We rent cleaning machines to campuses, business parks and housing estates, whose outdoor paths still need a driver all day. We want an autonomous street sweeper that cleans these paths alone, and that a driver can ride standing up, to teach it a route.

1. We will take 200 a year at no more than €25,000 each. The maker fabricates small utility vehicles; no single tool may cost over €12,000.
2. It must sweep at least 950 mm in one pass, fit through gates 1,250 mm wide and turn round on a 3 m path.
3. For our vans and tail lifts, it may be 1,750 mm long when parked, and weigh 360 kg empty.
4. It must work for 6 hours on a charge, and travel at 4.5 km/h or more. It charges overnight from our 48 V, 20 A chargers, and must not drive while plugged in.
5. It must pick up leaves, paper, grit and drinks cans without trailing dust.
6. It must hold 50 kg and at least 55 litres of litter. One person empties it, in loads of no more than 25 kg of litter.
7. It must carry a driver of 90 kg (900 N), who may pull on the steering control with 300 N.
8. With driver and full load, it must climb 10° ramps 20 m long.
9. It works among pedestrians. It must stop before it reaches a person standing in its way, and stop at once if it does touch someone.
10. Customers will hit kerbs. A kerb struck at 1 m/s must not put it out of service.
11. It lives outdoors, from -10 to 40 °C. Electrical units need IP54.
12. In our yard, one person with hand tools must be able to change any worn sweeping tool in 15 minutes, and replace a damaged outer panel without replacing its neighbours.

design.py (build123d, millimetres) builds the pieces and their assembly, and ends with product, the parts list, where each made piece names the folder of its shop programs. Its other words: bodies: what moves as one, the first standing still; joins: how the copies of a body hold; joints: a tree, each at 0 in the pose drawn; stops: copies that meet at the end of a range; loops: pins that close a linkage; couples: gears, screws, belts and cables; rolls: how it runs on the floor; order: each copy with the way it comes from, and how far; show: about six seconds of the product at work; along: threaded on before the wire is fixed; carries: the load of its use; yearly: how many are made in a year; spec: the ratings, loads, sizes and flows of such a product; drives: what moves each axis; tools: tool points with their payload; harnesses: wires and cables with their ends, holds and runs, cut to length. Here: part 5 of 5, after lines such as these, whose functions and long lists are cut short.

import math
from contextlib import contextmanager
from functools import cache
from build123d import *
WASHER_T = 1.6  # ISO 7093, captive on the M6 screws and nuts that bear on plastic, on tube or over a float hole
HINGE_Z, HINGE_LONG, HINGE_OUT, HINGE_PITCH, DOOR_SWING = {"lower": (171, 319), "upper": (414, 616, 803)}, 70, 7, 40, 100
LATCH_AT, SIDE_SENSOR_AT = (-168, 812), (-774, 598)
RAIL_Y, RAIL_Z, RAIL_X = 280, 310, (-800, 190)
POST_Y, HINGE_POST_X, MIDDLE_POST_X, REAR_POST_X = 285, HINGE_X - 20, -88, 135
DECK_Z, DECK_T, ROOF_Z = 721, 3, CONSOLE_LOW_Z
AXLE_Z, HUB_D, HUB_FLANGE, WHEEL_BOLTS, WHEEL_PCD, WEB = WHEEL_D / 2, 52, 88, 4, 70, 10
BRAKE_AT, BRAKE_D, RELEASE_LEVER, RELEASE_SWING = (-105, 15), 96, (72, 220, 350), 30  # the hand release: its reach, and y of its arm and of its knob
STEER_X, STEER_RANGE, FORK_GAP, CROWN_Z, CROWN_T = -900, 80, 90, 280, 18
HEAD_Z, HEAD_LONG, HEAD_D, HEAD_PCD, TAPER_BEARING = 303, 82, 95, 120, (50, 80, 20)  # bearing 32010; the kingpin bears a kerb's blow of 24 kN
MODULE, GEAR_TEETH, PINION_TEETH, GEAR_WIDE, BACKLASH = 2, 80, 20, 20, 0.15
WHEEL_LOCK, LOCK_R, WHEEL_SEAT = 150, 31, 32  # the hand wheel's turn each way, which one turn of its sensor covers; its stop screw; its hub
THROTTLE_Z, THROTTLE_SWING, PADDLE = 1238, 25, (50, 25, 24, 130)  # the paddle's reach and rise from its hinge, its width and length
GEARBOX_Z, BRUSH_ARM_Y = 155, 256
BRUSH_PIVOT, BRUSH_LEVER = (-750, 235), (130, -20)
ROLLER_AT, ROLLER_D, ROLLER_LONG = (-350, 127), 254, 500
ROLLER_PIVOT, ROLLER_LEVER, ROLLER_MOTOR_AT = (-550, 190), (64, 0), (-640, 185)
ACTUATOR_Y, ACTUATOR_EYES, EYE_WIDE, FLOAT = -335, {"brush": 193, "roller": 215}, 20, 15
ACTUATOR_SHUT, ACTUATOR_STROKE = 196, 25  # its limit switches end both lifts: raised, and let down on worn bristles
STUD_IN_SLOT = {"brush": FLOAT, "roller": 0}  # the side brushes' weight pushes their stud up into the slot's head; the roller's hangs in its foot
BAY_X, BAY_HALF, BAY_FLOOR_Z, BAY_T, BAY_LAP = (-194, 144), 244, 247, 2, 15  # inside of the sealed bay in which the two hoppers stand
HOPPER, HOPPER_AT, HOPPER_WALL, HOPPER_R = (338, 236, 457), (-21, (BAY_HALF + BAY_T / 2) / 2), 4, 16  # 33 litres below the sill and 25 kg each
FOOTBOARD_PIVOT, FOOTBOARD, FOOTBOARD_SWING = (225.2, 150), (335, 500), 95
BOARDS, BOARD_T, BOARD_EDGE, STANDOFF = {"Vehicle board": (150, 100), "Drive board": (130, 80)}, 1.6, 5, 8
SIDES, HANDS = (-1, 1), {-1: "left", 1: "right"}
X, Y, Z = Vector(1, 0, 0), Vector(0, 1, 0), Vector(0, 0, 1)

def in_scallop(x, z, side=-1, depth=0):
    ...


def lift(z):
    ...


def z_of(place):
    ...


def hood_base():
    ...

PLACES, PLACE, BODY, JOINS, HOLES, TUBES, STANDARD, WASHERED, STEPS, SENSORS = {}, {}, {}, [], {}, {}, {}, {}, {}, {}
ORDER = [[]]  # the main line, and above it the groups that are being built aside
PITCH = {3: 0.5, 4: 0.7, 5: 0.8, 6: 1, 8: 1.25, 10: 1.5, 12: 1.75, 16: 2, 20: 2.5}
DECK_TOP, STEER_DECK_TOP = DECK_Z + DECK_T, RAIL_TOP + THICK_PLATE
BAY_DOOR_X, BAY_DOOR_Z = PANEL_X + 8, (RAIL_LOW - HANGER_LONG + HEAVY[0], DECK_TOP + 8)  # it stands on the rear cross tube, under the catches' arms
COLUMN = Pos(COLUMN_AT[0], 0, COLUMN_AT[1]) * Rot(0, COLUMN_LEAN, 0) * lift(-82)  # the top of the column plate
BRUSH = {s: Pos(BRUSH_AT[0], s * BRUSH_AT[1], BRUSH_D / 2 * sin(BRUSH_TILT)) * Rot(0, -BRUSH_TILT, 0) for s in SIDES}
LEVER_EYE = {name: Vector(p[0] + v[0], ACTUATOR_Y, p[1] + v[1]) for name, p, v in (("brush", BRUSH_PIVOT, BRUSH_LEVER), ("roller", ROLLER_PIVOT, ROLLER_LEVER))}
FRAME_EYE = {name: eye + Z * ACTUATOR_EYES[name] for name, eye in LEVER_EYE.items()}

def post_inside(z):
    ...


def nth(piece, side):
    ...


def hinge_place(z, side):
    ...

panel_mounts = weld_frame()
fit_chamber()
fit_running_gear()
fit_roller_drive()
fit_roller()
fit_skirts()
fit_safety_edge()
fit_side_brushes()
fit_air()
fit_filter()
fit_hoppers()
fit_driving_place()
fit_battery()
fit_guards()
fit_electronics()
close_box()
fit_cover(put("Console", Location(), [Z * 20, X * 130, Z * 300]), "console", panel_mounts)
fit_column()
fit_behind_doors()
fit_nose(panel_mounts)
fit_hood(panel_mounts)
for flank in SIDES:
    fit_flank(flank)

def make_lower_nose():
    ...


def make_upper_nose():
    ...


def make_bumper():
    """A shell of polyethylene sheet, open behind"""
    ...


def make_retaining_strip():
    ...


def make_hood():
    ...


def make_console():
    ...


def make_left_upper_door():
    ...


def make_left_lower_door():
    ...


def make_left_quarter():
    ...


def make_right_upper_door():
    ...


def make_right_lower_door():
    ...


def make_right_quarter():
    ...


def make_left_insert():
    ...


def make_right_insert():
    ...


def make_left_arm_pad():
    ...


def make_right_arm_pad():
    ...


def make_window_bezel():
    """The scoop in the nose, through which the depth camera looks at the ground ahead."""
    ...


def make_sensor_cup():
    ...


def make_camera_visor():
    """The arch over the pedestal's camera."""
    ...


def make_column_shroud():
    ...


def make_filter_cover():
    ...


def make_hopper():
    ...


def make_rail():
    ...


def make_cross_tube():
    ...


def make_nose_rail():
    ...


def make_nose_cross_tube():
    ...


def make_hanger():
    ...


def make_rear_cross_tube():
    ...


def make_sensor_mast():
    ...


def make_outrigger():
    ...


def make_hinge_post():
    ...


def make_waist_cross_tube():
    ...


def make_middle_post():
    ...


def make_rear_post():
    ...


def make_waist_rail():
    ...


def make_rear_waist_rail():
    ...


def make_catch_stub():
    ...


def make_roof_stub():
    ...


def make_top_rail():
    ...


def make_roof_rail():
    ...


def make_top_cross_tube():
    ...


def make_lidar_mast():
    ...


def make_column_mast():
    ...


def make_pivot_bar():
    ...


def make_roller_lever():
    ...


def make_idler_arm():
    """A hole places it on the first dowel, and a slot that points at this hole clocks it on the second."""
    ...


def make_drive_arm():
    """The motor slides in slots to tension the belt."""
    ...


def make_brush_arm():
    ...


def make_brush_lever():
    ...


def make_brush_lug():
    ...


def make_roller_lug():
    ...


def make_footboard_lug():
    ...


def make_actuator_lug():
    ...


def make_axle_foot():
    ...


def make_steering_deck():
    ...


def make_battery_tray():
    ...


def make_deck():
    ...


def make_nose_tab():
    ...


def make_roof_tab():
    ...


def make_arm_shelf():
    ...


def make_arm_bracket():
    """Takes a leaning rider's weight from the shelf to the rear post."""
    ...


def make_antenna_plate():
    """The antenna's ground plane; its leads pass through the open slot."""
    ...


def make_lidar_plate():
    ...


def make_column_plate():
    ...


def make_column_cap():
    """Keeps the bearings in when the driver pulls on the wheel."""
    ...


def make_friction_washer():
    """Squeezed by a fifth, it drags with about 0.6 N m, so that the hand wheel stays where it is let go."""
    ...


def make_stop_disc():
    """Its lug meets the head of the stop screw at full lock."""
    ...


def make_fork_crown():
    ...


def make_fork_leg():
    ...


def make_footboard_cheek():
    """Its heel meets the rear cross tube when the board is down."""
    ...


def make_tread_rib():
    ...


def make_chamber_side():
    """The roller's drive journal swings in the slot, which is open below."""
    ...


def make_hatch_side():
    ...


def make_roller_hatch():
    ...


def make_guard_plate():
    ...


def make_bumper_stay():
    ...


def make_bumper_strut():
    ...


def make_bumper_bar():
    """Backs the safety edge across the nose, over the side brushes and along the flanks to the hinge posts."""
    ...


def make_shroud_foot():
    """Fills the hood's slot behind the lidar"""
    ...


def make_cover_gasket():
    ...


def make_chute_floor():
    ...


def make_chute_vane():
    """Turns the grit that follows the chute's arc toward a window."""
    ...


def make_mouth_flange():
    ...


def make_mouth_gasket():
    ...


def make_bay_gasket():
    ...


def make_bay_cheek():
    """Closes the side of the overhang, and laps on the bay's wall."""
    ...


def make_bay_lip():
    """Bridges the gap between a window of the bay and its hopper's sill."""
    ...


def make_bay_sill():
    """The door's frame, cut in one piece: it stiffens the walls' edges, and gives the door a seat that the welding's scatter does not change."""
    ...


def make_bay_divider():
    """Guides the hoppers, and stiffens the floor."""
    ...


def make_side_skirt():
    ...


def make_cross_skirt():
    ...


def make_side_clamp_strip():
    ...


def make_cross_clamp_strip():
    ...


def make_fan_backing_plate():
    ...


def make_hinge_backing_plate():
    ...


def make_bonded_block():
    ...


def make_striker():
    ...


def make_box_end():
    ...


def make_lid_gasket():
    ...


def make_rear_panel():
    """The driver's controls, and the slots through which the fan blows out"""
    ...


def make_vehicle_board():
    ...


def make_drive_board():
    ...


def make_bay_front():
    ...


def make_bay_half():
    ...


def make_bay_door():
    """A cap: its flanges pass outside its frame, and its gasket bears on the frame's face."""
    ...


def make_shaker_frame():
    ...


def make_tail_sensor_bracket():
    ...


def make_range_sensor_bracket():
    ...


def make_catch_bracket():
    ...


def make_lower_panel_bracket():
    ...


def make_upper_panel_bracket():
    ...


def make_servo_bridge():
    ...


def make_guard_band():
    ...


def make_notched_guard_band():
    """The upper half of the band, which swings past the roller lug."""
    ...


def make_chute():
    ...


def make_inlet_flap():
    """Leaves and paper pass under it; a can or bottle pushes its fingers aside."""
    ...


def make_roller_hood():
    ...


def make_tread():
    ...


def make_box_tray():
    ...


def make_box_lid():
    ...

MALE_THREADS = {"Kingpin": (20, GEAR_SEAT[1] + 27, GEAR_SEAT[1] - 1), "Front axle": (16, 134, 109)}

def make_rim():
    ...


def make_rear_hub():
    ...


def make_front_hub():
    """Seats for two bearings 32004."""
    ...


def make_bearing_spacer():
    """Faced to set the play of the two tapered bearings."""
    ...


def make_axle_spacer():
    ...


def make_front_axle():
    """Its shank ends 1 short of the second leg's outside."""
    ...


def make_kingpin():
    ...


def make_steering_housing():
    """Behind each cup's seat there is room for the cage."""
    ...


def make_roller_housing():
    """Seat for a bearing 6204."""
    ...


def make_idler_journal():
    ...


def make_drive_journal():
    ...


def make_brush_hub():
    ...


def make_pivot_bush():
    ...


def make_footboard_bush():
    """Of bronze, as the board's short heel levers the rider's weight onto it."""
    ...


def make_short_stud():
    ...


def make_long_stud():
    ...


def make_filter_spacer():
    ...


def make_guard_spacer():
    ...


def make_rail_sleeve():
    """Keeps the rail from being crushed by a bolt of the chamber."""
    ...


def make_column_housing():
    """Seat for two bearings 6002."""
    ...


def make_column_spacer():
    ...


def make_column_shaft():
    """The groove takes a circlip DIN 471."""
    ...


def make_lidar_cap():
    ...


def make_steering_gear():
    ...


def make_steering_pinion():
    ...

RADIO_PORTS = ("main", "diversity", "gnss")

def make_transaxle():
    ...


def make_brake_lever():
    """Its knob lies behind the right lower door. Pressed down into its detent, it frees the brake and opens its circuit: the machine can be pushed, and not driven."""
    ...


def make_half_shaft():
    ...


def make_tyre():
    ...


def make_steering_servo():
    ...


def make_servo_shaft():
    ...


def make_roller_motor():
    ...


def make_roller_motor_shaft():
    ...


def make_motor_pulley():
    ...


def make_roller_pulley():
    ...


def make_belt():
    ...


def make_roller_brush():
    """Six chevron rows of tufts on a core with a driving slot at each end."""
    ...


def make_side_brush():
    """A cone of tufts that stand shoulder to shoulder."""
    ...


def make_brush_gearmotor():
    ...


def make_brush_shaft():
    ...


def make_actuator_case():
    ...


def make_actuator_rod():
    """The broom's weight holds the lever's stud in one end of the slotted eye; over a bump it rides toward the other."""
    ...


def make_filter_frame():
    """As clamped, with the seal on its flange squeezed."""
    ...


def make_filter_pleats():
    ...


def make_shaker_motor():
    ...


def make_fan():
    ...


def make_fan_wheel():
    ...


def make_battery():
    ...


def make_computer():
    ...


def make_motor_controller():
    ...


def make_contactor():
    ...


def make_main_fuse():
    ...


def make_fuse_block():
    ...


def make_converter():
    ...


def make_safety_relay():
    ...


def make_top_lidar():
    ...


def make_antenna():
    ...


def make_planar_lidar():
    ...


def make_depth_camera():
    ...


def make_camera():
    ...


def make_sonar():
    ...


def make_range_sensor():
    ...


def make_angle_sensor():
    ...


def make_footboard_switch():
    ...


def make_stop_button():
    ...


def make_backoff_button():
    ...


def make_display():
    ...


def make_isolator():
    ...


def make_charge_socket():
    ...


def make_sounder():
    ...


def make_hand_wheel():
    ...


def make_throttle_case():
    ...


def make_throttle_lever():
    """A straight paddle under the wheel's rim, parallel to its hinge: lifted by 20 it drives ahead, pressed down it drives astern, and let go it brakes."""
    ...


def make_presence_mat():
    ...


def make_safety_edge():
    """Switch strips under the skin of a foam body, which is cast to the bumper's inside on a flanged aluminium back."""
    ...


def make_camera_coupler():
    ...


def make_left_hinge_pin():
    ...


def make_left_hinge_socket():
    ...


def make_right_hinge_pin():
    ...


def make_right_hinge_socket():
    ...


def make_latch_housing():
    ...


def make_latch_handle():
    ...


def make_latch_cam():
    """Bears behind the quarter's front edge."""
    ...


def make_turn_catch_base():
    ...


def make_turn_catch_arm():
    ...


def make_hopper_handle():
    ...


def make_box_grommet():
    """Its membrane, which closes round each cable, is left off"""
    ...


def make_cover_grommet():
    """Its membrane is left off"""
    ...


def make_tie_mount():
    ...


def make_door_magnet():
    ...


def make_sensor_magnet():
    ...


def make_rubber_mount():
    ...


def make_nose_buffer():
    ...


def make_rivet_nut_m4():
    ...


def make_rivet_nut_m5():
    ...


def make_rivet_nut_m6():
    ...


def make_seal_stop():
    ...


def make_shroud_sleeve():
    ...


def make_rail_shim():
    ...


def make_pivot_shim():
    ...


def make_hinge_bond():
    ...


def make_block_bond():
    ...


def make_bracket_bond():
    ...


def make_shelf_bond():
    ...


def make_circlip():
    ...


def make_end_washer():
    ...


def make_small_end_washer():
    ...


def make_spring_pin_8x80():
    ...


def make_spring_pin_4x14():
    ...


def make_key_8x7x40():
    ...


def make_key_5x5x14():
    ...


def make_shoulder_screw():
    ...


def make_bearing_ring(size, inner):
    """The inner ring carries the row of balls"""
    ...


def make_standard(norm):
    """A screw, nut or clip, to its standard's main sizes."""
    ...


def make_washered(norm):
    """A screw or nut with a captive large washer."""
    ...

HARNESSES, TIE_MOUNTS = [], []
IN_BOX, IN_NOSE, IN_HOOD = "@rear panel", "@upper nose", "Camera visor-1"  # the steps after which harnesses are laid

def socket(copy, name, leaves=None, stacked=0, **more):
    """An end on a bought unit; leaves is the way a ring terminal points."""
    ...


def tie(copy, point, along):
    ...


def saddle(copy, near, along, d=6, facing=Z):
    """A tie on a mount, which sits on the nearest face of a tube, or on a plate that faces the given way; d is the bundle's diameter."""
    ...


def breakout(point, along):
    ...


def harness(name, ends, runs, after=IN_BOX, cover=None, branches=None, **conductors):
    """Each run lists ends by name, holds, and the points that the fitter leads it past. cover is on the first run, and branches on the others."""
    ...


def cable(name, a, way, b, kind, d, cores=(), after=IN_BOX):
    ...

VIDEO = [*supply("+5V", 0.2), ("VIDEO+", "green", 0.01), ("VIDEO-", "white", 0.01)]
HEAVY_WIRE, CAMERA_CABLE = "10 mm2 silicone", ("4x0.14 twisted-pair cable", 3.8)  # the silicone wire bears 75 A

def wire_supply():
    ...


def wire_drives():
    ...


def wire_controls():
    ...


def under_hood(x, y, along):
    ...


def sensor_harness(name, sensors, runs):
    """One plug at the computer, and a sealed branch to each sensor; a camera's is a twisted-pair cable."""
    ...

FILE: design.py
def wire_sensors():
    down, computer = -hood_base().x_dir, lambda name: socket("Computer-1", name, keyed="numbered sleeve")
    way = [(-240, 10, 1080), tie("Top cross tube-1", (-219, 120, 1015), Y), (-245, 235, 1000), tie("Roof rail-2", (-340, 266, 962), down), tie("Roof rail-2", (-620, 266, 838), down), (-710, 200, 775)]
    cable("Top lidar", socket("Top lidar-1", "data"), way, computer("top lidar"), "Cat6", 5.5, after=IN_NOSE)
    way = [(-1025, 120, 600), (-995, 100, 680), (-945, 75, 728), saddle("Deck-1", (-893, 118, DECK_TOP), (0.4, 1, 0)), (-885, 165, 740), (-858, 190, 752)]
    cable("Planar lidar", socket("Planar lidar-1", "data"), way, computer("planar lidar"), "Cat6", 5.5, after=IN_NOSE)
    way = [(-965, -50, 690), (-930, -105, 728), saddle("Deck-1", (-885, -122, DECK_TOP), (1, -0.5, 0), 4), (-825, -152, 752)]
    cable("Depth camera", socket("Depth camera-1", "data"), way, computer("depth"), "USB cable", 4, after=IN_NOSE)
    cable("Shelf camera", socket(SENSORS["shelf"], "data"), [(-990, -12, 668), (-940, -60, 740), (-895, -135, 762)], computer("shelf camera"), *CAMERA_CABLE, VIDEO, IN_NOSE)
    way = [saddle("Roof rail-1", (-650, -266, 824), down), (-745, -170, 850), (-770, -75, 885)]
    cable("Hood cameras", socket("Camera coupler-1", "computer"), way, computer("hood cameras"), "Cat6", 5.5, after=IN_NOSE)
    upper, lower = breakout((-190, 205, 965), (-1, 0.6, 0)), breakout((-790, 110, 875), (-0.5, -1, 0))
    way = [*(saddle("Roof rail-2", hood_base().from_local_coords((run, POST_Y, -34)), down) for run in (760, 620, 480)), (-690, 215, 825)]
    ends = {**{f"antenna_{port}": socket("Antenna-1", port) for port in RADIO_PORTS}, **{port: computer(port) for port in RADIO_PORTS}}
    harness("Antenna", ends, [[upper, *way, lower], *([f"antenna_{port}", upper] for port in RADIO_PORTS), *([lower, port] for port in RADIO_PORTS)], IN_NOSE, "braid",
            cables=[{"kind": "coax", "d": 2.8, "from": f"antenna_{port}", "to": port, "amps": 0.02} for port in RADIO_PORTS])
    ways = {"hood": [(-870, -10, 850), under_hood(-700, -40, -down), under_hood(-560, -90, -down - Y * 0.5), (-460, -170, 930)], "pedestal": [(-365, -25, 1085), under_hood(-420, -130, -Y + down), (-428, -185, 990), (-424, -195, 915)]}
    for name, way in ways.items():
        plug = socket("Camera coupler-1", name, after="@hood", keyed="numbered sleeve")
        cable(f"{name.capitalize()} camera", socket(SENSORS[name], "data"), way, plug, *CAMERA_CABLE, VIDEO, IN_HOOD)
    for s, hand in HANDS.items():
        post, rail, roof, rear = (nth(piece, s) for piece in ("Hinge post", "Rail", "Roof rail", "Rear post"))
        top = saddle("Waist cross tube-1", (-736, s * 220, 706), Y * s)
        upper, middle = (tie(post, (HINGE_POST_X - 18, s * (post_inside(z) + 5), z), -Z) for z in (630, 505))
        lower = saddle(post, (HINGE_POST_X - 20, s * (post_inside(390) + 15), 390), -Z, 4)
        beside_battery = [(-680, 304, 334), (-505, 304, 334), (-450, 303, 349)] if s > 0 else [(-680, -295, 350), (-420, -292, 348)]
        runs = [["computer", (-762, s * 160, 750), top, (-738, s * 300, 700), (-737, s * 335, 680), upper, middle, lower], [top, (-790, s * 265, 690), (-970, s * 140, 610), "front"],
                [upper, (-742, s * 315, 605), (-752, s * 295, 645), "side"], [middle, (-755, s * 335, 478), (-774, s * 340, 510), "cheek"], [lower, (-765, s * 320, 350), (-805, s * 312, 310), "low"],
                [lower, (-728, s * 320, 352), *beside_battery, saddle(rail, (-370, s * 280, 344), X, 3), (-325, s * 305, 343), saddle(rail, (-295, s * 304, 310), X - Z, 3), (-260, s * 345, 245), "rear"]]
        sensor_harness(f"{hand.capitalize()} sensors", {end: SENSORS[end, s] for end in ("front", "side", "low", "cheek", "rear")}, runs)
        fork = saddle(nth("Top rail", s), (50, s * 266, ROOF_Z - 15), X - Z * 0.5, 4)
        runs = [["computer", (-720, s * 75, 872), (-700, s * 240, 845), *(saddle(roof, hood_base().from_local_coords((run, s * POST_Y, 4)), -down, 4) for run in (450, 700)),
                 saddle(nth("Top rail", s), (-140, s * POST_Y, ROOF_Z + 4), X, 4), (-10, s * 262, 1037), fork], [fork, (75, s * 245, 940), (65, s * 200, 892), "panel"],
                [fork, (92, s * 280, 905), saddle(rear, (116, s * POST_Y, 850), -Z, 3), (95, s * 300, 790), (110, s * 308, 735), *(saddle(rear, (REAR_POST_X, s * 304, z), -Z, 3) for z in (670, 480)), (175, s * 318, 405), (205, s * 300, 388), "tail"]]
        sensor_harness(f"{hand.capitalize()} tail", {end: SENSORS[end, s] for end in ("panel", "tail")}, runs)


wire_supply()
wire_drives()
wire_controls()
wire_sensors()
before_wiring = [entry.get("group") for entry in ORDER[0]].index("electronics box")
ORDER[0][before_wiring:before_wiring] = TIE_MOUNTS


# ---------------------------------------------------------------- parts lists
WHITE, NAVY, BLACK, FRAME_PAINT, ZINC = "#eceef2 plastic", "#2c3752 plastic", "black plastic", "#25272b paint", "zinc steel"
MADE = [
    ("ASA", WHITE, ["Lower nose", "Upper nose", "Left upper door", "Right upper door", "Left lower door", "Right lower door", "Left quarter", "Right quarter", "Window bezel", "Sensor cup"]),
    ("ASA", "#222738 plastic", ["Hood", "Console", "Shroud foot"]),
    ("ASA", BLACK, ["Left insert", "Right insert", "Left arm pad", "Right arm pad", "Column shroud", "Filter cover", "Camera visor"]),
    ("HDPE", NAVY, ["Bumper"]),
    ("HDPE", "dark grey plastic", ["Hopper"]),
    ("mild steel S235", FRAME_PAINT, [*TUBES, "Bumper stay", "Axle foot", "Brush lug", "Roller lug", "Footboard lug", "Actuator lug", "Range sensor bracket", "Catch bracket", "Nose tab", "Roof tab",
                                      "Steering deck", "Battery tray", "Deck", "Antenna plate", "Lidar plate", "Column plate", "Chamber side", "Hatch side", "Roller hatch", "Chute", "Roller hood", "Chute floor", "Chute vane", "Mouth flange", "Idler arm", "Drive arm", "Brush arm",
                                      "Roller lever", "Guard plate", "Guard band", "Notched guard band", "Guard spacer", "Tread", "Tread rib", "Shaker frame", "Rear panel",
                                      "Rail sleeve", "Bumper strut", "Bumper bar", "Bay half", "Bay front", "Bay cheek", "Bay lip", "Bay sill", "Bay divider", "Bay door", "Tail sensor bracket"]),
    ("structural steel S355", FRAME_PAINT, ["Pivot bar", "Short stud", "Long stud", "Brush lever", "Footboard cheek"]),
    ("structural steel S355", ZINC, ["Fork crown", "Fork leg", "Kingpin"]),
    ("mild steel S235", "grey paint", ["Box tray", "Box end", "Box lid"]),
    ("mild steel S235", ZINC, ["Servo bridge", "Fan backing plate", "Striker", "Filter spacer", "Lower panel bracket", "Upper panel bracket", "Arm shelf", "Arm bracket"]),
    ("steel C45", ZINC, ["Rear hub", "Front hub", "Front axle", "Bearing spacer", "Axle spacer", "Steering housing", "Idler journal", "Drive journal", "Column shaft", "Brush hub"]),
    ("steel C45", "blackened steel", ["Steering gear", "Steering pinion"]),
    ("stainless steel 304", "stainless steel", ["Side clamp strip", "Cross clamp strip", "Hinge backing plate", "Bonded block", "Column cap", "Stop disc"]),
    ("stainless steel 304", "#232c44 paint", ["Retaining strip"]),
    ("aluminium 6061-T6", "aluminium", ["Rim", "Roller housing", "Column housing", "Column spacer", "Lidar cap"]),
    ("acetal (POM)", BLACK, ["Pivot bush"]),
    ("phosphor bronze", "bronze", ["Footboard bush"]),
    ("rubber CR", "black rubber", ["Side skirt", "Cross skirt", "Inlet flap"]),
    ("felt", "dark grey felt", ["Friction washer"]),
    ("foam", "black foam", ["Mouth gasket", "Bay gasket", "Cover gasket", "Lid gasket"]),
    ("FR4", "green", list(BOARDS)),
]
SHANKS = {piece: int(norm.partition("x")[2]) for piece, norm in WASHERED.items() if "x" in norm}
BOUGHT = [  # what is ordered, its material, its finish, and the grams of each of its pieces
    ("brushless gear motor 48 V 800 W on a 30:1 transaxle, with differential, Hall sensors and spring-applied brake with latching hand release", "steel", "dark grey paint", {"Transaxle": 24000, "Half shaft": 450, "Brake lever": 350}),
    ("solid press-on tyre 270 x 70 for a 224 rim", "rubber NR", "#62666e rubber", {"Tyre": 1900}),
    ("servo motor 48 V 200 W with CAN driver, absolute encoder and 50:1 planetary gearbox", "steel", "black paint", {"Steering servo": 2500, "Servo shaft": 90}),
    ("brushless motor 48 V 800 W 3000 rpm with Hall sensors and 5:1 planetary gearbox", "steel", "black paint", {"Roller motor": 7200, "Roller motor shaft": 200}),
    ("worm gear motor 48 V 90 W, 30:1, 100 rpm", "steel", "aluminium", {"Brush gearmotor": 2300, "Brush shaft": 140}),
    (f"linear actuator 24 V 750 N, stroke {ACTUATOR_STROKE} from {ACTUATOR_SHUT}, slotted rod eye, self-locking lead screw with limit switches and potentiometer", "steel", "aluminium", {"Actuator case": 800, "Actuator rod": 120}),
    ("blower motor 48 V 200 W with centrifugal fan wheel and scroll", "aluminium", "black paint", {"Fan": 2600, "Fan wheel": 250}),
    ("vibration motor 48 V 30 W", "steel", "aluminium", {"Shaker motor": 450}),
    ("side broom 450, nylon bristles on a polypropylene disc", "PA6", "#e8a90c plastic", {"Side brush": 1100}),
    ("main broom 254 x 500, nylon bristles on a tube core", "PA6", "#c9c46a plastic", {"Roller brush": 3200}),
    ("timing pulley HTD 32-8M-20, bore 17 with keyway", "steel", "blackened steel", {"Motor pulley": 860}),
    ("timing pulley HTD 34-8M-20, bore 17 with keyway", "steel", "blackened steel", {"Roller pulley": 970}),
    ("timing belt HTD 856-8M-20", "rubber CR", "black rubber", {"Belt": 100}),
    *(("pleated polyester panel filter 230 x 360 x 70 with sealing flange", material, "#cfd8e6 plastic", {piece: 550}) for piece, material in (("Filter frame", "ABS"), ("Filter pleats", "felt"))),
    ("LiFePO4 battery pack 51.2 V 100 Ah, IP65, with BMS protection, isolated CAN, thermistor, a 200 W heater that the charger runs first, and a fuse in each power port", "steel", "black paint", {"Battery": 38000}),
    ("navigation computer 24 V 60 W, IP65, with 5G modem, GNSS, IMU, two CAN ports and PoE switch", "aluminium", "black paint", {"Computer": 2600}),
    ("puck antenna 92, 2 x 5G and active GNSS, IP67, with three coaxial leads", "ABS", BLACK, {"Antenna": 190}),
    ("two-channel brushless motor controller 48 V 2 x 40 A with CAN, enable and forward-enable inputs and brake output", "aluminium", "aluminium", {"Motor controller": 650}),
    ("contactor 100 A with mirror contact, coil 24 V with suppressor", "PBT", BLACK, {"Contactor": 400}),
    ("fuse holder with 80 V 60 A fuse", "PBT", BLACK, {"Main fuse": 130}),
    ("distribution block 80 V with fuses 40, 15, 7.5 and 7.5 A", "PBT", BLACK, {"Fuse block": 240}),
    ("DC-DC converter 48 V to 24 V 200 W", "aluminium", "aluminium", {"Converter": 500}),
    ("configurable safety relay 24 V for a two-channel stop button, an 8k2 edge, a scanner and a hold-to-run override, with feedback loop, three 6 A contacts and two outputs", "PBT", "yellow plastic", {"Safety relay": 240}),
    ("foam safety bumper 55 x 41, made to contour on an aluminium back, with 8k2 end resistor, IP67", "rubber EPDM", "black rubber", {"Safety edge": 950}),
    ("ribbed switch mat 230 x 430 x 8, 24 V, IP67", "rubber NBR", "black rubber", {"Presence mat": 900}),
    ("wig-wag throttle, spring centred, with two Hall channels 3.3 V, IP67", "PA6", BLACK, {"Throttle case": 70, "Throttle lever": 30}),
    ("panel sounder 24 V 95 dB, IP67", "ABS", BLACK, {"Sounder": 50}),
    ("two-way M8 junction box, IP67", "PBT", BLACK, {"Camera coupler": 60}),
    ("16-line lidar 12 W, PoE", "aluminium", "#16205a plastic", {"Top lidar": 1050}),
    ("planar safety lidar 4 W, PoE, with switchable protective fields and two isolated field outputs", "aluminium", BLACK, {"Planar lidar": 250}),
    ("stereo depth camera 5 V 2 W, USB, IP65", "aluminium", BLACK, {"Depth camera": 90}),
    ("flush dome camera 5 V 1 W, IP67", "PC", BLACK, {"Camera": 40}),
    ("twin-probe ultrasonic sensor 5 V, IP67", "ABS", WHITE, {"Sonar": 25}),
    ("time-of-flight range sensor 5 V, IP67", "aluminium", BLACK, {"Range sensor": 35}),
    ("two-channel Hall angle sensor 3.3 V", "PBT", BLACK, {"Angle sensor": 30}),
    ("inductive proximity switch 24 V, range 5", "PBT", BLACK, {"Footboard switch": 20}),
    ("emergency stop button 22 mm, twist release, two NC contacts", "PA6", "red plastic", {"Stop button": 80}),
    ("guarded push button 22 mm, spring return, one NO contact, IP67", "PA6", "blue plastic", {"Backoff button": 50}),
    ("CAN display 52 mm with keys and a switched output, 24 V, IP67", "PC", BLACK, {"Display": 130}),
    ("battery isolator switch 60 V 200 A with removable key", "PBT", "red plastic", {"Isolator": 200}),
    ("charging socket 60 V 25 A with cap, and a pilot contact that the plug opens", "PA6", BLACK, {"Charge socket": 140}),
    ("steering wheel 290 with knob, polyurethane on steel", "steel", BLACK, {"Hand wheel": 1100}),
    *((f"cranked lift-off hinge 70 with 100 degree stop, {hand} hand, {half} half", "stainless steel", "dark grey paint", {f"{hand.capitalize()} hinge {half}": 75}) for hand in HANDS.values() for half in ("pin", "socket")),
    ("quarter-turn lever latch with detent", "zinc", "chrome", {"Latch housing": 110, "Latch handle": 45}),
    ("cranked latch tongue 62", "steel", ZINC, {"Latch cam": 35}),
    ("quarter-turn catch with 0.5 N m friction pivot", "stainless steel", "stainless steel", {"Turn catch base": 55, "Turn catch arm": 90}),
    ("bridge handle 120", "aluminium", "black paint", {"Hopper handle": 140}),
    ("neodymium pot magnet 22, M6, 110 N", "steel", ZINC, {"Door magnet": 25}),
    ("anti-vibration mount 25 x 15, M6, rubber between steel ends", "steel", "black paint", {"Rubber mount": 22}),
    ("rubber buffer 30 x 40, M6, 40 Shore A between steel ends", "rubber NR", "black rubber", {"Nose buffer": 55}),
    *((f"knurled rivet nut M{d} with flush head", "steel", ZINC, {f"Rivet nut M{d}": grams}) for d, grams in ((4, 1.2), (5, 1.8), (6, 3.6))),
    ("spacer ring 5.3 x 10 x 2", "stainless steel", "stainless steel", {"Seal stop": 0.9}),
    ("spacer ring 5.3 x 10 x 3", "stainless steel", "stainless steel", {"Shroud sleeve": 1.3}),
    ("circlip DIN 471 15", "spring steel", "blackened steel", {"Circlip": 0.7}),
    ("self-adhesive cable tie mount 19 x 19", "PA6", BLACK, {"Tie mount": 0.7}),
    ("multi-cable membrane grommet 60", "rubber EPDM", "black rubber", {"Box grommet": 11}),
    ("membrane grommet 20", "rubber EPDM", "black rubber", {"Cover grommet": 4}),
    ("shoulder screw ISO 7379 16 x 16, M12", "steel", ZINC, {"Shoulder screw": 76}),
    ("shim washer DIN 988 16 x 22 x 2", "steel", ZINC, {"Pivot shim": 2.8}),
    ("shim washer 6.4 x 24 x 2", "steel", ZINC, {"Rail shim": 6.6}),
    *((f"elastic polyurethane adhesive, {grams} g", "rubber", "black rubber", {piece: grams}) for piece, grams in (("Shelf bond", 7), ("Hinge bond", 5), ("Bracket bond", 3), ("Block bond", 2))),
    *((f"{piece.lower().replace(' m6', ' M6')} ISO 7093, captive", "stainless steel", "stainless steel", {piece: round(5.5 + 0.18 * SHANKS.get(piece, 0))}) for piece in WASHERED),
    ("shaft end washer 8.4 x 36 x 3", "steel", ZINC, {"End washer": 22}),
    ("shaft end washer 5.3 x 22 x 3", "steel", ZINC, {"Small end washer": 8}),
    ("spring pin ISO 8752 8 x 80", "steel", "blackened steel", {"Spring pin 8x80": 19}),
    ("spring pin ISO 8752 4 x 14", "steel", "blackened steel", {"Spring pin 4x14": 0.9}),
    ("parallel key DIN 6885 A 8 x 7 x 40", "steel", "steel", {"Key 8x7x40": 17}),
    ("parallel key DIN 6885 A 5 x 5 x 14", "steel", "steel", {"Key 5x5x14": 3}),
    *((f"sealed ball bearing {size}-2RS", "steel", "steel", {f"Bearing {size} inner": inner, f"Bearing {size} outer": outer}) for size, inner, outer in ((6002, 10, 20), (6204, 35, 71))),
    ("tapered roller bearing 32010, greased, with sealing ring", "steel", "steel", {"Bearing 32010 inner": 220, "Bearing 32010 outer": 150}),
    ("tapered roller bearing 32004, greased, with sealing ring", "steel", "steel", {"Bearing 32004 inner": 60, "Bearing 32004 outer": 40}),
]
STUDS = {"Shoulder screw": (12, 0, -18), "Rubber mount": (6, 0, -10), "Nose buffer": (6, 0, -10), **MALE_THREADS, **{piece: (6, -WASHER_T, -length) for piece, length in SHANKS.items()}}


def threads(piece, holes):
    found = [{"male": False, "d": d, "pitch": PITCH[d], "from": list(place.position), "to": list((place * lift(-depth)).position)} for place, d, depth, tapped in holes if tapped]
    if piece in STUDS:
        d, z0, z1 = STUDS[piece]
        found.append({"male": True, "d": d, "pitch": PITCH[d], "from": [0, 0, z0], "to": [0, 0, z1]})
    return {"threads": found} if found else {}


PIECES = {piece: {"folder": piece.lower().replace(" ", "_"), "material": material, "finish": finish, **threads(piece, [])} for material, finish, names in MADE for piece in names}
PIECES |= {piece: {"bought": name, "material": material, "finish": finish, "grams": grams, **threads(piece, HOLES.get(piece, []))} for name, material, finish, parts in BOUGHT for piece, grams in parts.items()}
PIECES |= {piece: {"bought": norm, "finish": "stainless steel"} for piece, norm in STANDARD.items()}
PIECES["Circlip"]["flexible"] = True
PIECES["Sensor magnet"] = {"bought": "MAGNET 6x3"}  # magnetised across its diameter


# ---------------------------------------------------------------- axes
def joint(name, on, point, axis, span=None, kind="hinge", moves=None, **more):
    return {"name": name, "type": kind, "on": on, "moves": moves or name, "at": list(Vector(point)), "axis": list(axis), **({"range": list(span)} if span else {}), **more}


def side_view(point):
    return point[0], 0, point[1]


STROKES = {name: [ACTUATOR_SHUT + out - eyes - STUD_IN_SLOT[name] for out in (0, ACTUATOR_STROKE)] for name, eyes in ACTUATOR_EYES.items()}
BAY_OPEN = {"footboard catch": 90, "footboard": FOOTBOARD_SWING, "left catch": 90, "right catch": 90}
JOINTS = [
    joint("steering", "frame", (STEER_X, 0, HEAD_Z + HEAD_LONG / 2), Z, (-STEER_RANGE, STEER_RANGE), moves="fork"),
    joint("pinion", "frame", PLACE["Steering servo-1"].position, Z),
    joint("front wheel", "fork", (STEER_X, 0, AXLE_Z), -Y),
    joint("brush arms", "frame", side_view(BRUSH_PIVOT), Y),
    joint("roller arms", "frame", side_view(ROLLER_PIVOT), -Y),
    joint("roller drive", "roller arms", PLACE["Roller motor-1"].position, Y),
    joint("roller", "roller arms", side_view(ROLLER_AT), Y),
    joint("fan wheel", "frame", (PLACE["Fan-1"] * lift(75)).position, -Z),
    joint("hand wheel", "frame", COLUMN.position, z_of(COLUMN), (-WHEEL_LOCK, WHEEL_LOCK), holds_by=["Friction washer-1", "Stop disc-1"]),  # steers by wire
    joint("throttle", "frame", PLACE["Throttle lever-1"].position, -Y, (-THROTTLE_SWING, THROTTLE_SWING), holds_by=["Throttle case-1", "Throttle lever-1"]),
    joint("brake release", "frame", PLACE["Brake lever-1"].position, -Y, (0, RELEASE_SWING), holds_by=["Transaxle-1", "Brake lever-1"]),
    joint("footboard", "frame", side_view(FOOTBOARD_PIVOT), Y, (0, FOOTBOARD_SWING), holds_by="hand", after={"footboard catch": 90}),
    joint("bay door", "frame", (BAY_DOOR_X, 0, BAY_DOOR_Z[0]), X, (0, 600), "slide", comes_out=True, after=BAY_OPEN),
    *(joint(f"{hand} hopper", "frame", PLACE[nth("Hopper", s)].position, X, (0, 540), "slide", comes_out=True, after={**BAY_OPEN, "bay door": 600}) for s, hand in HANDS.items()),
    *(joint(f"{name} catch", "frame", PLACE[f"Turn catch arm-{k}"].position, axis, (0, 90), holds_by=[f"Turn catch base-{k}", f"Turn catch arm-{k}"]) for k, name, axis in ((1, "left", X), (2, "right", -X), (3, "footboard", X))),
]
STOPS = [{"joint": "footboard", "at": 0, "between": ["Tread-1", "Rear cross tube-1"]}, {"joint": "footboard", "at": FOOTBOARD_SWING, "between": ["Footboard cheek-1", "Rear cross tube-1"]}]
STOPS += [{"joint": "hand wheel", "at": s * WHEEL_LOCK, "between": ["Stop disc-1", "Cap screw M8x12-1"]} for s in SIDES]
for lifted in ("brush", "roller"):
    JOINTS.append(joint(f"{lifted} actuator", "frame", FRAME_EYE[lifted], Y))
    JOINTS.append(joint(f"{lifted} lift", f"{lifted} actuator", FRAME_EYE[lifted] - Z * 140, -Z, STROKES[lifted], "slide", f"{lifted} rod"))
for flank, hand in HANDS.items():
    JOINTS.append(joint(f"{hand} wheel", "frame", (0, flank * RAIL_Y, AXLE_Z), -Y))
    JOINTS.append(joint(f"{hand} brush", "brush arms", (BRUSH[flank] * lift(GEARBOX_Z)).position, z_of(BRUSH[flank]) * flank))
    for tier, levels in HINGE_Z.items():
        knuckle, latched = hinge_place(levels[0], flank), {"after": {f"{hand} latch": 90}} if tier == "upper" else {}
        JOINTS.append(joint(f"{hand} {tier} door", "frame", knuckle.position, -Plane(knuckle).y_dir, (0, DOOR_SWING), holds_by="hand", lifts_off=True, **latched))
    JOINTS.append(joint(f"{hand} latch", f"{hand} upper door", in_scallop(*LATCH_AT, flank).position, z_of(in_scallop(*LATCH_AT, flank)), (0, 90), holds_by=[nth("Latch housing", flank), nth("Latch handle", flank)]))
DRIVES = [
    # One motor and one brake serve both wheels through the differential; each wheel is given half
    *({"joint": f"{hand} wheel", "by": ["Transaxle-1", nth("Half shaft", s)], "rated": 33, "peak": 75, "speed": 600, "brake": True} for s, hand in HANDS.items()),
    *({"joint": f"{hand} brush", "by": [nth("Brush gearmotor", s), nth("Brush shaft", s)], "rated": 6, "peak": 12, "speed": 600} for s, hand in HANDS.items()),
    {"joint": "steering", "by": ["Steering servo-1", "Servo shaft-1"], "rated": 60, "peak": 110, "speed": 60},
    {"joint": "roller drive", "by": ["Roller motor-1", "Roller motor shaft-1"], "rated": 12, "peak": 24, "speed": 3600},
    {"joint": "roller lift", "by": ["Actuator case-1", "Actuator rod-1"], "rated": 750, "peak": 900, "speed": 10, "brake": True},
    {"joint": "brush lift", "by": ["Actuator case-2", "Actuator rod-2"], "rated": 750, "peak": 900, "speed": 10, "brake": True},
    {"joint": "fan wheel", "by": ["Fan-1", "Fan wheel-1"], "rated": 0.4, "peak": 0.8, "speed": 21000},
]


def sweeping(turns):
    return {"left brush": 360 * turns, "right brush": 360 * turns, "roller drive": 1080 * turns, "fan wheel": 1440 * turns}


def copies(piece, shape):
    return [place * shape for place in PLACES[piece]]


if __name__ == "__main__":
    assembly = Compound(children=[
        *copies("Rail", make_rail()),  # Rail
        *copies("Cross tube", make_cross_tube()),  # Cross tube
        *copies("Nose rail", make_nose_rail()),  # Nose rail
        *copies("Nose cross tube", make_nose_cross_tube()),  # Nose cross tube
        *copies("Bumper stay", make_bumper_stay()),  # Bumper stay
        *copies("Bumper strut", make_bumper_strut()),  # Bumper strut
        *copies("Bumper bar", make_bumper_bar()),  # Bumper bar
        *copies("Hanger", make_hanger()),  # Hanger
        *copies("Rail sleeve", make_rail_sleeve()),  # Rail sleeve
        *copies("Axle foot", make_axle_foot()),  # Axle foot
        *copies("Brush lug", make_brush_lug()),  # Brush lug
        *copies("Roller lug", make_roller_lug()),  # Roller lug
        *copies("Footboard lug", make_footboard_lug()),  # Footboard lug
        *copies("Range sensor bracket", make_range_sensor_bracket()),  # Range sensor bracket
        *copies("Rear cross tube", make_rear_cross_tube()),  # Rear cross tube
        *copies("Bay sill", make_bay_sill()),  # Bay sill
        *copies("Bay front", make_bay_front()),  # Bay front
        *copies("Bay half", make_bay_half()),  # Bay half
        *copies("Bay divider", make_bay_divider()),  # Bay divider
        *copies("Bay cheek", make_bay_cheek()),  # Bay cheek
        *copies("Bay lip", make_bay_lip()),  # Bay lip
        *copies("Steering deck", make_steering_deck()),  # Steering deck
        *copies("Battery tray", make_battery_tray()),  # Battery tray
        *copies("Sensor mast", make_sensor_mast()),  # Sensor mast
        *copies("Actuator lug", make_actuator_lug()),  # Actuator lug
        *copies("Short stud", make_short_stud()),  # Short stud
        *copies("Outrigger", make_outrigger()),  # Outrigger
        *copies("Hinge post", make_hinge_post()),  # Hinge post
        *copies("Catch bracket", make_catch_bracket()),  # Catch bracket
        *copies("Nose tab", make_nose_tab()),  # Nose tab
        *copies("Waist cross tube", make_waist_cross_tube()),  # Waist cross tube
        *copies("Middle post", make_middle_post()),  # Middle post
        *copies("Rear post", make_rear_post()),  # Rear post
        *copies("Waist rail", make_waist_rail()),  # Waist rail
        *copies("Rear waist rail", make_rear_waist_rail()),  # Rear waist rail
        *copies("Deck", make_deck()),  # Deck
        *copies("Catch stub", make_catch_stub()),  # Catch stub
        *copies("Roof stub", make_roof_stub()),  # Roof stub
        *copies("Top rail", make_top_rail()),  # Top rail
        *copies("Roof rail", make_roof_rail()),  # Roof rail
        *copies("Roof tab", make_roof_tab()),  # Roof tab
        *copies("Top cross tube", make_top_cross_tube()),  # Top cross tube
        *copies("Antenna plate", make_antenna_plate()),  # Antenna plate
        *copies("Lidar mast", make_lidar_mast()),  # Lidar mast
        *copies("Lidar plate", make_lidar_plate()),  # Lidar plate
        *copies("Column mast", make_column_mast()),  # Column mast
        *copies("Column plate", make_column_plate()),  # Column plate
        *copies("Hatch side", make_hatch_side()),  # Hatch side
        *copies("Chute", make_chute()),  # Chute
        *copies("Roller hood", make_roller_hood()),  # Roller hood
        *copies("Chute floor", make_chute_floor()),  # Chute floor
        *copies("Chamber side", make_chamber_side()),  # Chamber side
        *copies("Chute vane", make_chute_vane()),  # Chute vane
        *copies("Mouth flange", make_mouth_flange()),  # Mouth flange

        *copies("Mouth gasket", make_mouth_gasket()),  # Mouth gasket
        *copies("Rail shim", make_rail_shim()),  # Rail shim
        *copies("Hex bolt M6x50 with washer", make_washered("ISO4017 M6x50")),  # Hex bolt M6x50 with washer
        *copies("Clinch nut M6", make_standard("CLINCH M6")),  # Clinch nut M6
        *copies("Half shaft", make_half_shaft()),  # Half shaft
        *copies("Transaxle", make_transaxle()),  # Transaxle
        *copies("Brake lever", make_brake_lever()),  # Brake lever
        *copies("Hex bolt M10x25", make_standard("ISO4017 M10x25")),  # Hex bolt M10x25
        *copies("Rear hub", make_rear_hub()),  # Rear hub
        *copies("End washer", make_end_washer()),  # End washer
        *copies("Hex bolt M8x20", make_standard("ISO4017 M8x20")),  # Hex bolt M8x20
        *copies("Rim", make_rim()),  # Rim
        *copies("Tyre", make_tyre()),  # Tyre
        *copies("Steering housing", make_steering_housing()),  # Steering housing
        *copies("Bearing 32010 inner", make_bearing_ring(32010, inner=True)),  # Bearing 32010 inner
        *copies("Bearing 32010 outer", make_bearing_ring(32010, inner=False)),  # Bearing 32010 outer
        *copies("Cap screw M10x25", make_standard("ISO4762 M10x25")),  # Cap screw M10x25
        *copies("Fork crown", make_fork_crown()),  # Fork crown
        *copies("Kingpin", make_kingpin()),  # Kingpin
        *copies("Fork leg", make_fork_leg()),  # Fork leg
        *copies("Front hub", make_front_hub()),  # Front hub
        *copies("Bearing 32004 inner", make_bearing_ring(32004, inner=True)),  # Bearing 32004 inner
        *copies("Bearing 32004 outer", make_bearing_ring(32004, inner=False)),  # Bearing 32004 outer
        *copies("Bearing spacer", make_bearing_spacer()),  # Bearing spacer
        *copies("Axle spacer", make_axle_spacer()),  # Axle spacer
        *copies("Front axle", make_front_axle()),  # Front axle
        *copies("Washer M16", make_standard("ISO7089 M16")),  # Washer M16
        *copies("Lock nut M16", make_standard("ISO7040 M16")),  # Lock nut M16
        *copies("Key 8x7x40", make_key_8x7x40()),  # Key 8x7x40
        *copies("Steering gear", make_steering_gear()),  # Steering gear
        *copies("Lock nut M20", make_standard("ISO7040 M20")),  # Lock nut M20
        *copies("Servo bridge", make_servo_bridge()),  # Servo bridge
        *copies("Steering servo", make_steering_servo()),  # Steering servo
        *copies("Servo shaft", make_servo_shaft()),  # Servo shaft
        *copies("Cap screw M5x12", make_standard("ISO4762 M5x12")),  # Cap screw M5x12
        *copies("Steering pinion", make_steering_pinion()),  # Steering pinion
        *copies("Small end washer", make_small_end_washer()),  # Small end washer
        *copies("Cap screw M6x10", make_standard("ISO4762 M6x10")),  # Cap screw M6x10
        *copies("Pivot bush", make_pivot_bush()),  # Pivot bush
        *copies("Pivot bar", make_pivot_bar()),  # Pivot bar
        *copies("Roller lever", make_roller_lever()),  # Roller lever
        *copies("Drive arm", make_drive_arm()),  # Drive arm
        *copies("Long stud", make_long_stud()),  # Long stud
        *copies("Dowel pin 6x16", make_standard("ISO2338 6x16")),  # Dowel pin 6x16
        *copies("Roller housing", make_roller_housing()),  # Roller housing
        *copies("Bearing 6204 inner", make_bearing_ring(6204, inner=True)),  # Bearing 6204 inner
        *copies("Bearing 6204 outer", make_bearing_ring(6204, inner=False)),  # Bearing 6204 outer
        *copies("Drive journal", make_drive_journal()),  # Drive journal
        *copies("Cap screw M6x16", make_standard("ISO4762 M6x16")),  # Cap screw M6x16
        *copies("Spring pin 8x80", make_spring_pin_8x80()),  # Spring pin 8x80
        *copies("Roller motor", make_roller_motor()),  # Roller motor
        *copies("Roller motor shaft", make_roller_motor_shaft()),  # Roller motor shaft
        *copies("Hex bolt M6x16", make_standard("ISO4017 M6x16")),  # Hex bolt M6x16
        *copies("Motor pulley", make_motor_pulley()),  # Motor pulley
        *copies("Key 5x5x14", make_key_5x5x14()),  # Key 5x5x14
        *copies("Roller pulley", make_roller_pulley()),  # Roller pulley
        *copies("Belt", make_belt()),  # Belt
        *copies("Pivot shim", make_pivot_shim()),  # Pivot shim
        *copies("Shoulder screw", make_shoulder_screw()),  # Shoulder screw
        *copies("Actuator case", make_actuator_case()),  # Actuator case
        *copies("Actuator rod", make_actuator_rod()),  # Actuator rod
        *copies("E-clip 8", make_standard("DIN6799 8")),  # E-clip 8
        *copies("Guard plate", make_guard_plate()),  # Guard plate
        *copies("Notched guard band", make_notched_guard_band()),  # Notched guard band
        *copies("Guard band", make_guard_band()),  # Guard band
        *copies("Guard spacer", make_guard_spacer()),  # Guard spacer
        *copies("Cap screw M6x70", make_standard("ISO4762 M6x70")),  # Cap screw M6x70
        *copies("Roller brush", make_roller_brush()),  # Roller brush
        *copies("Roller hatch", make_roller_hatch()),  # Roller hatch
        *copies("Button screw M5x8", make_standard("ISO7380 M5x8")),  # Button screw M5x8
        *copies("Clinch nut M5", make_standard("CLINCH M5")),  # Clinch nut M5
        *copies("Idler arm", make_idler_arm()),  # Idler arm
        *copies("Idler journal", make_idler_journal()),  # Idler journal
        *copies("Hex bolt M8x16", make_standard("ISO4017 M8x16")),  # Hex bolt M8x16
        *copies("Inlet flap", make_inlet_flap()),  # Inlet flap
        *copies("Cross clamp strip", make_cross_clamp_strip()),  # Cross clamp strip
        *copies("Button screw M5x10", make_standard("ISO7380 M5x10")),  # Button screw M5x10
        *copies("Side skirt", make_side_skirt()),  # Side skirt
        *copies("Side clamp strip", make_side_clamp_strip()),  # Side clamp strip
        *copies("Cross skirt", make_cross_skirt()),  # Cross skirt
        *copies("Button screw M5x12", make_standard("ISO7380 M5x12")),  # Button screw M5x12
        *copies("Nut M5", make_standard("ISO4032 M5")),  # Nut M5
        *copies("Brush arm", make_brush_arm()),  # Brush arm
        *copies("Brush lever", make_brush_lever()),  # Brush lever
        *copies("Brush gearmotor", make_brush_gearmotor()),  # Brush gearmotor
        *copies("Brush shaft", make_brush_shaft()),  # Brush shaft
        *copies("Brush hub", make_brush_hub()),  # Brush hub
        *copies("Side brush", make_side_brush()),  # Side brush
        *copies("Hex bolt M6x20 with washer", make_washered("ISO4017 M6x20")),  # Hex bolt M6x20 with washer
        *copies("Cap screw M6x40", make_standard("ISO4762 M6x40")),  # Cap screw M6x40
        *copies("Lock nut M6", make_standard("ISO7040 M6")),  # Lock nut M6
        *copies("Rubber mount", make_rubber_mount()),  # Rubber mount
        *copies("Filter spacer", make_filter_spacer()),  # Filter spacer
        *copies("Shaker frame", make_shaker_frame()),  # Shaker frame
        *copies("Shaker motor", make_shaker_motor()),  # Shaker motor
        *copies("Cap screw M5x10", make_standard("ISO4762 M5x10")),  # Cap screw M5x10
        *copies("Filter cover", make_filter_cover()),  # Filter cover
        *copies("Cover gasket", make_cover_gasket()),  # Cover gasket
        *copies("Seal stop", make_seal_stop()),  # Seal stop
        *copies("Cover grommet", make_cover_grommet()),  # Cover grommet
        *copies("Fan backing plate", make_fan_backing_plate()),  # Fan backing plate
        *copies("Fan", make_fan()),  # Fan
        *copies("Fan wheel", make_fan_wheel()),  # Fan wheel
        *copies("Cap screw M5x14", make_standard("ISO4762 M5x14")),  # Cap screw M5x14
        *copies("Filter frame", make_filter_frame()),  # Filter frame
        *copies("Filter pleats", make_filter_pleats()),  # Filter pleats
        *copies("Clinch stud M6x20", make_standard("STUD M6x20")),  # Clinch stud M6x20
        *copies("Wing nut M6", make_standard("DIN315 M6")),  # Wing nut M6
        *copies("Hopper", make_hopper()),  # Hopper
        *copies("Bay door", make_bay_door()),  # Bay door
        *copies("Bay gasket", make_bay_gasket()),  # Bay gasket
        *copies("Hopper handle", make_hopper_handle()),  # Hopper handle
        *copies("Button screw M6x12", make_standard("ISO7380 M6x12")),  # Button screw M6x12
        *copies("Turn catch base", make_turn_catch_base()),  # Turn catch base
        *copies("Turn catch arm", make_turn_catch_arm()),  # Turn catch arm
        *copies("Button screw M5x14", make_standard("ISO7380 M5x14")),  # Button screw M5x14
        *copies("Rivet nut M5", make_rivet_nut_m5()),  # Rivet nut M5
        *copies("Footboard bush", make_footboard_bush()),  # Footboard bush
        *copies("Footboard cheek", make_footboard_cheek()),  # Footboard cheek
        *copies("Tread rib", make_tread_rib()),  # Tread rib
        *copies("Tread", make_tread()),  # Tread
        *copies("Presence mat", make_presence_mat()),  # Presence mat
        *copies("Footboard switch", make_footboard_switch()),  # Footboard switch
        *copies("Cap screw M4x20", make_standard("ISO4762 M4x20")),  # Cap screw M4x20
        *copies("Rivet nut M4", make_rivet_nut_m4()),  # Rivet nut M4
        *copies("Planar lidar", make_planar_lidar()),  # Planar lidar
        *copies("Cap screw M4x35", make_standard("ISO4762 M4x35")),  # Cap screw M4x35
        *copies("Battery", make_battery()),  # Battery
        *copies("Antenna", make_antenna()),  # Antenna
        *copies("Safety edge", make_safety_edge()),  # Safety edge
        *copies("Nose buffer", make_nose_buffer()),  # Nose buffer
        *copies("Tail sensor bracket", make_tail_sensor_bracket()),  # Tail sensor bracket
        *copies("Range sensor", make_range_sensor()),  # Range sensor
        *copies("Cap screw M4x10", make_standard("ISO4762 M4x10")),  # Cap screw M4x10
        *copies("Camera coupler", make_camera_coupler()),  # Camera coupler
        *copies("Cap screw M4x25", make_standard("ISO4762 M4x25")),  # Cap screw M4x25
        *copies("Box tray", make_box_tray()),  # Box tray
        *copies("Box end", make_box_end()),  # Box end
        *copies("Box grommet", make_box_grommet()),  # Box grommet
        *copies("Motor controller", make_motor_controller()),  # Motor controller
        *copies("Clinch nut M4", make_standard("CLINCH M4")),  # Clinch nut M4
        *copies("Contactor", make_contactor()),  # Contactor
        *copies("Main fuse", make_main_fuse()),  # Main fuse
        *copies("Fuse block", make_fuse_block()),  # Fuse block
        *copies("Converter", make_converter()),  # Converter
        *copies("Safety relay", make_safety_relay()),  # Safety relay
        *copies("Standoff M3x10", make_standard("STANDOFF M3x10")),  # Standoff M3x10
        *copies("Vehicle board", make_vehicle_board()),  # Vehicle board
        *copies("Cap screw M3x8", make_standard("ISO4762 M3x8")),  # Cap screw M3x8
        *copies("Drive board", make_drive_board()),  # Drive board
        *copies("Cap screw M6x8", make_standard("ISO4762 M6x8")),  # Cap screw M6x8
        *copies("Computer", make_computer()),  # Computer
        *copies("Rear panel", make_rear_panel()),  # Rear panel
        *copies("Stop button", make_stop_button()),  # Stop button
        *copies("Button screw M4x10", make_standard("ISO7380 M4x10")),  # Button screw M4x10
        *copies("Display", make_display()),  # Display
        *copies("Isolator", make_isolator()),  # Isolator
        *copies("Charge socket", make_charge_socket()),  # Charge socket
        *copies("Sounder", make_sounder()),  # Sounder
        *copies("Backoff button", make_backoff_button()),  # Backoff button
        *copies("Camera", make_camera()),  # Camera
        *copies("Sonar", make_sonar()),  # Sonar
        *copies("Button screw M6x16", make_standard("ISO7380 M6x16")),  # Button screw M6x16
        *copies("Rivet nut M6", make_rivet_nut_m6()),  # Rivet nut M6
        *copies("Box lid", make_box_lid()),  # Box lid
        *copies("Lid gasket", make_lid_gasket()),  # Lid gasket
        *copies("Console", make_console()),  # Console
        *copies("Button screw M6x12 with washer", make_washered("ISO7380 M6x12")),  # Button screw M6x12 with washer
        *copies("Top lidar", make_top_lidar()),  # Top lidar
        *copies("Column shroud", make_column_shroud()),  # Column shroud
        *copies("Shroud sleeve", make_shroud_sleeve()),  # Shroud sleeve
        *copies("Shroud foot", make_shroud_foot()),  # Shroud foot
        *copies("Throttle case", make_throttle_case()),  # Throttle case
        *copies("Throttle lever", make_throttle_lever()),  # Throttle lever
        *copies("Column housing", make_column_housing()),  # Column housing
        *copies("Bearing 6002 inner", make_bearing_ring(6002, inner=True)),  # Bearing 6002 inner
        *copies("Bearing 6002 outer", make_bearing_ring(6002, inner=False)),  # Bearing 6002 outer
        *copies("Column spacer", make_column_spacer()),  # Column spacer
        *copies("Column cap", make_column_cap()),  # Column cap
        *copies("Cap screw M8x12", make_standard("ISO4762 M8x12")),  # Cap screw M8x12
        *copies("Friction washer", make_friction_washer()),  # Friction washer
        *copies("Column shaft", make_column_shaft()),  # Column shaft
        *copies("Circlip", make_circlip()),  # Circlip
        *copies("Sensor magnet", make_sensor_magnet()),  # Sensor magnet
        *copies("Angle sensor", make_angle_sensor()),  # Angle sensor
        *copies("Cap screw M3x16", make_standard("ISO4762 M3x16")),  # Cap screw M3x16
        *copies("Button screw M5x30", make_standard("ISO7380 M5x30")),  # Button screw M5x30
        *copies("Hand wheel", make_hand_wheel()),  # Hand wheel
        *copies("Stop disc", make_stop_disc()),  # Stop disc
        *copies("Spring pin 4x14", make_spring_pin_4x14()),  # Spring pin 4x14
        *copies("Lidar cap", make_lidar_cap()),  # Lidar cap
        *copies("Button screw M4x12", make_standard("ISO7380 M4x12")),  # Button screw M4x12
        *copies("Left hinge pin", make_left_hinge_pin()),  # Left hinge pin
        *copies("Right hinge pin", make_right_hinge_pin()),  # Right hinge pin
        *copies("Lower nose", make_lower_nose()),  # Lower nose
        *copies("Block bond", make_block_bond()),  # Block bond
        *copies("Bonded block", make_bonded_block()),  # Bonded block
        *copies("Sensor cup", make_sensor_cup()),  # Sensor cup
        *copies("Bumper", make_bumper()),  # Bumper
        *copies("Retaining strip", make_retaining_strip()),  # Retaining strip
        *copies("Nut M6 with washer", make_washered("ISO4032 M6")),  # Nut M6 with washer
        *copies("Hex bolt M6x14 with washer", make_washered("ISO4017 M6x14")),  # Hex bolt M6x14 with washer
        *copies("Upper nose", make_upper_nose()),  # Upper nose
        *copies("Window bezel", make_window_bezel()),  # Window bezel
        *copies("Depth camera", make_depth_camera()),  # Depth camera
        *copies("Cap screw M4x40", make_standard("ISO4762 M4x40")),  # Cap screw M4x40
        *copies("Hood", make_hood()),  # Hood
        *copies("Camera visor", make_camera_visor()),  # Camera visor
        *copies("Door magnet", make_door_magnet()),  # Door magnet
        *copies("Left lower door", make_left_lower_door()),  # Left lower door
        *copies("Hinge bond", make_hinge_bond()),  # Hinge bond
        *copies("Hinge backing plate", make_hinge_backing_plate()),  # Hinge backing plate
        *copies("Left hinge socket", make_left_hinge_socket()),  # Left hinge socket
        *copies("Striker", make_striker()),  # Striker
        *copies("Left upper door", make_left_upper_door()),  # Left upper door
        *copies("Latch housing", make_latch_housing()),  # Latch housing
        *copies("Latch handle", make_latch_handle()),  # Latch handle
        *copies("Latch cam", make_latch_cam()),  # Latch cam
        *copies("Left quarter", make_left_quarter()),  # Left quarter
        *copies("Bracket bond", make_bracket_bond()),  # Bracket bond
        *copies("Lower panel bracket", make_lower_panel_bracket()),  # Lower panel bracket
        *copies("Upper panel bracket", make_upper_panel_bracket()),  # Upper panel bracket
        *copies("Shelf bond", make_shelf_bond()),  # Shelf bond
        *copies("Arm shelf", make_arm_shelf()),  # Arm shelf
        *copies("Arm bracket", make_arm_bracket()),  # Arm bracket
        *copies("Left insert", make_left_insert()),  # Left insert
        *copies("Tapping screw 4.2x13", make_standard("TAPPING 4.2x13")),  # Tapping screw 4.2x13
        *copies("Left arm pad", make_left_arm_pad()),  # Left arm pad
        *copies("Hex bolt M6x45 with washer", make_washered("ISO4017 M6x45")),  # Hex bolt M6x45 with washer
        *copies("Right lower door", make_right_lower_door()),  # Right lower door
        *copies("Right hinge socket", make_right_hinge_socket()),  # Right hinge socket
        *copies("Right upper door", make_right_upper_door()),  # Right upper door
        *copies("Right quarter", make_right_quarter()),  # Right quarter
        *copies("Right insert", make_right_insert()),  # Right insert
        *copies("Right arm pad", make_right_arm_pad()),  # Right arm pad
        *copies("Tie mount", make_tie_mount()),  # Tie mount
    ])

product = {
    "name": "Autonomous street sweeper",
    "yearly": 200,
    "pieces": PIECES,
    "bodies": {body: [copy for copy in BODY if BODY[copy] == body] for body in dict.fromkeys(BODY.values())},
    "joins": JOINS,  # the medium thread locker on all screws in metal is not listed
    "joints": JOINTS,
    "stops": STOPS,
    "loops": [{"between": [f"{name} rod", f"{name} arms"], "at": list(eye), "axis": [0, 1, 0]} for name, eye in LEVER_EYE.items()],
    "couples": [{"follows": "pinion", "drive": "steering", "ratio": -GEAR_TEETH / PINION_TEETH, "between": ["Steering pinion-1", "Steering gear-1"]},
                {"follows": "roller", "drive": "roller drive", "between": ["Roller pulley-1", "Motor pulley-1"], "belt": "Belt-1"}],
    "rolls": {"along": [-1, 0, 0], "wheels": [["left wheel", "Tyre-1"], ["right wheel", "Tyre-2"], ["front wheel", "Tyre-3"]]},
    "drives": DRIVES,
    "tools": [{"on": nth("Hopper", s), "at": [HOPPER_AT[0], s * HOPPER_AT[1], BAY_FLOOR_Z + HOPPER_WALL], "payload_kg": 25} for s in SIDES],
    "carries": [{"on": ["Hopper-1", "Hopper-2"], "newtons": 500}],
    "harnesses": HARNESSES,
    "order": ORDER[0],
    "show": [{"move": {"brush lift": STROKES["brush"][1], "roller lift": STROKES["roller"][0]}, "seconds": 0.6},
             {"move": {"steering": STEER_RANGE, "hand wheel": WHEEL_LOCK}, "seconds": 0.8},
             {"move": {"steering": 0, "hand wheel": 0, "brush lift": 0, "roller lift": 0}, "seconds": 0.8},
             {"move": {"roll": 900, **sweeping(4)}, "seconds": 2.8, "steady": True},
             {"move": {"left latch": 90, "footboard catch": 90}, "seconds": 0.2},
             {"move": {"left upper door": DOOR_SWING, "left lower door": DOOR_SWING, "footboard": FOOTBOARD_SWING}, "seconds": 1.2}],
    "spec": {"grams": 320000, "volts": 48, "watts": 600, "run_hours": 6, "ip": 54,
             "loads": [{"joint": "footboard", "newtons": 900}, {"on": "Hand wheel-1", "newtons": 300, "way": [1, 0, 0]}]},
}
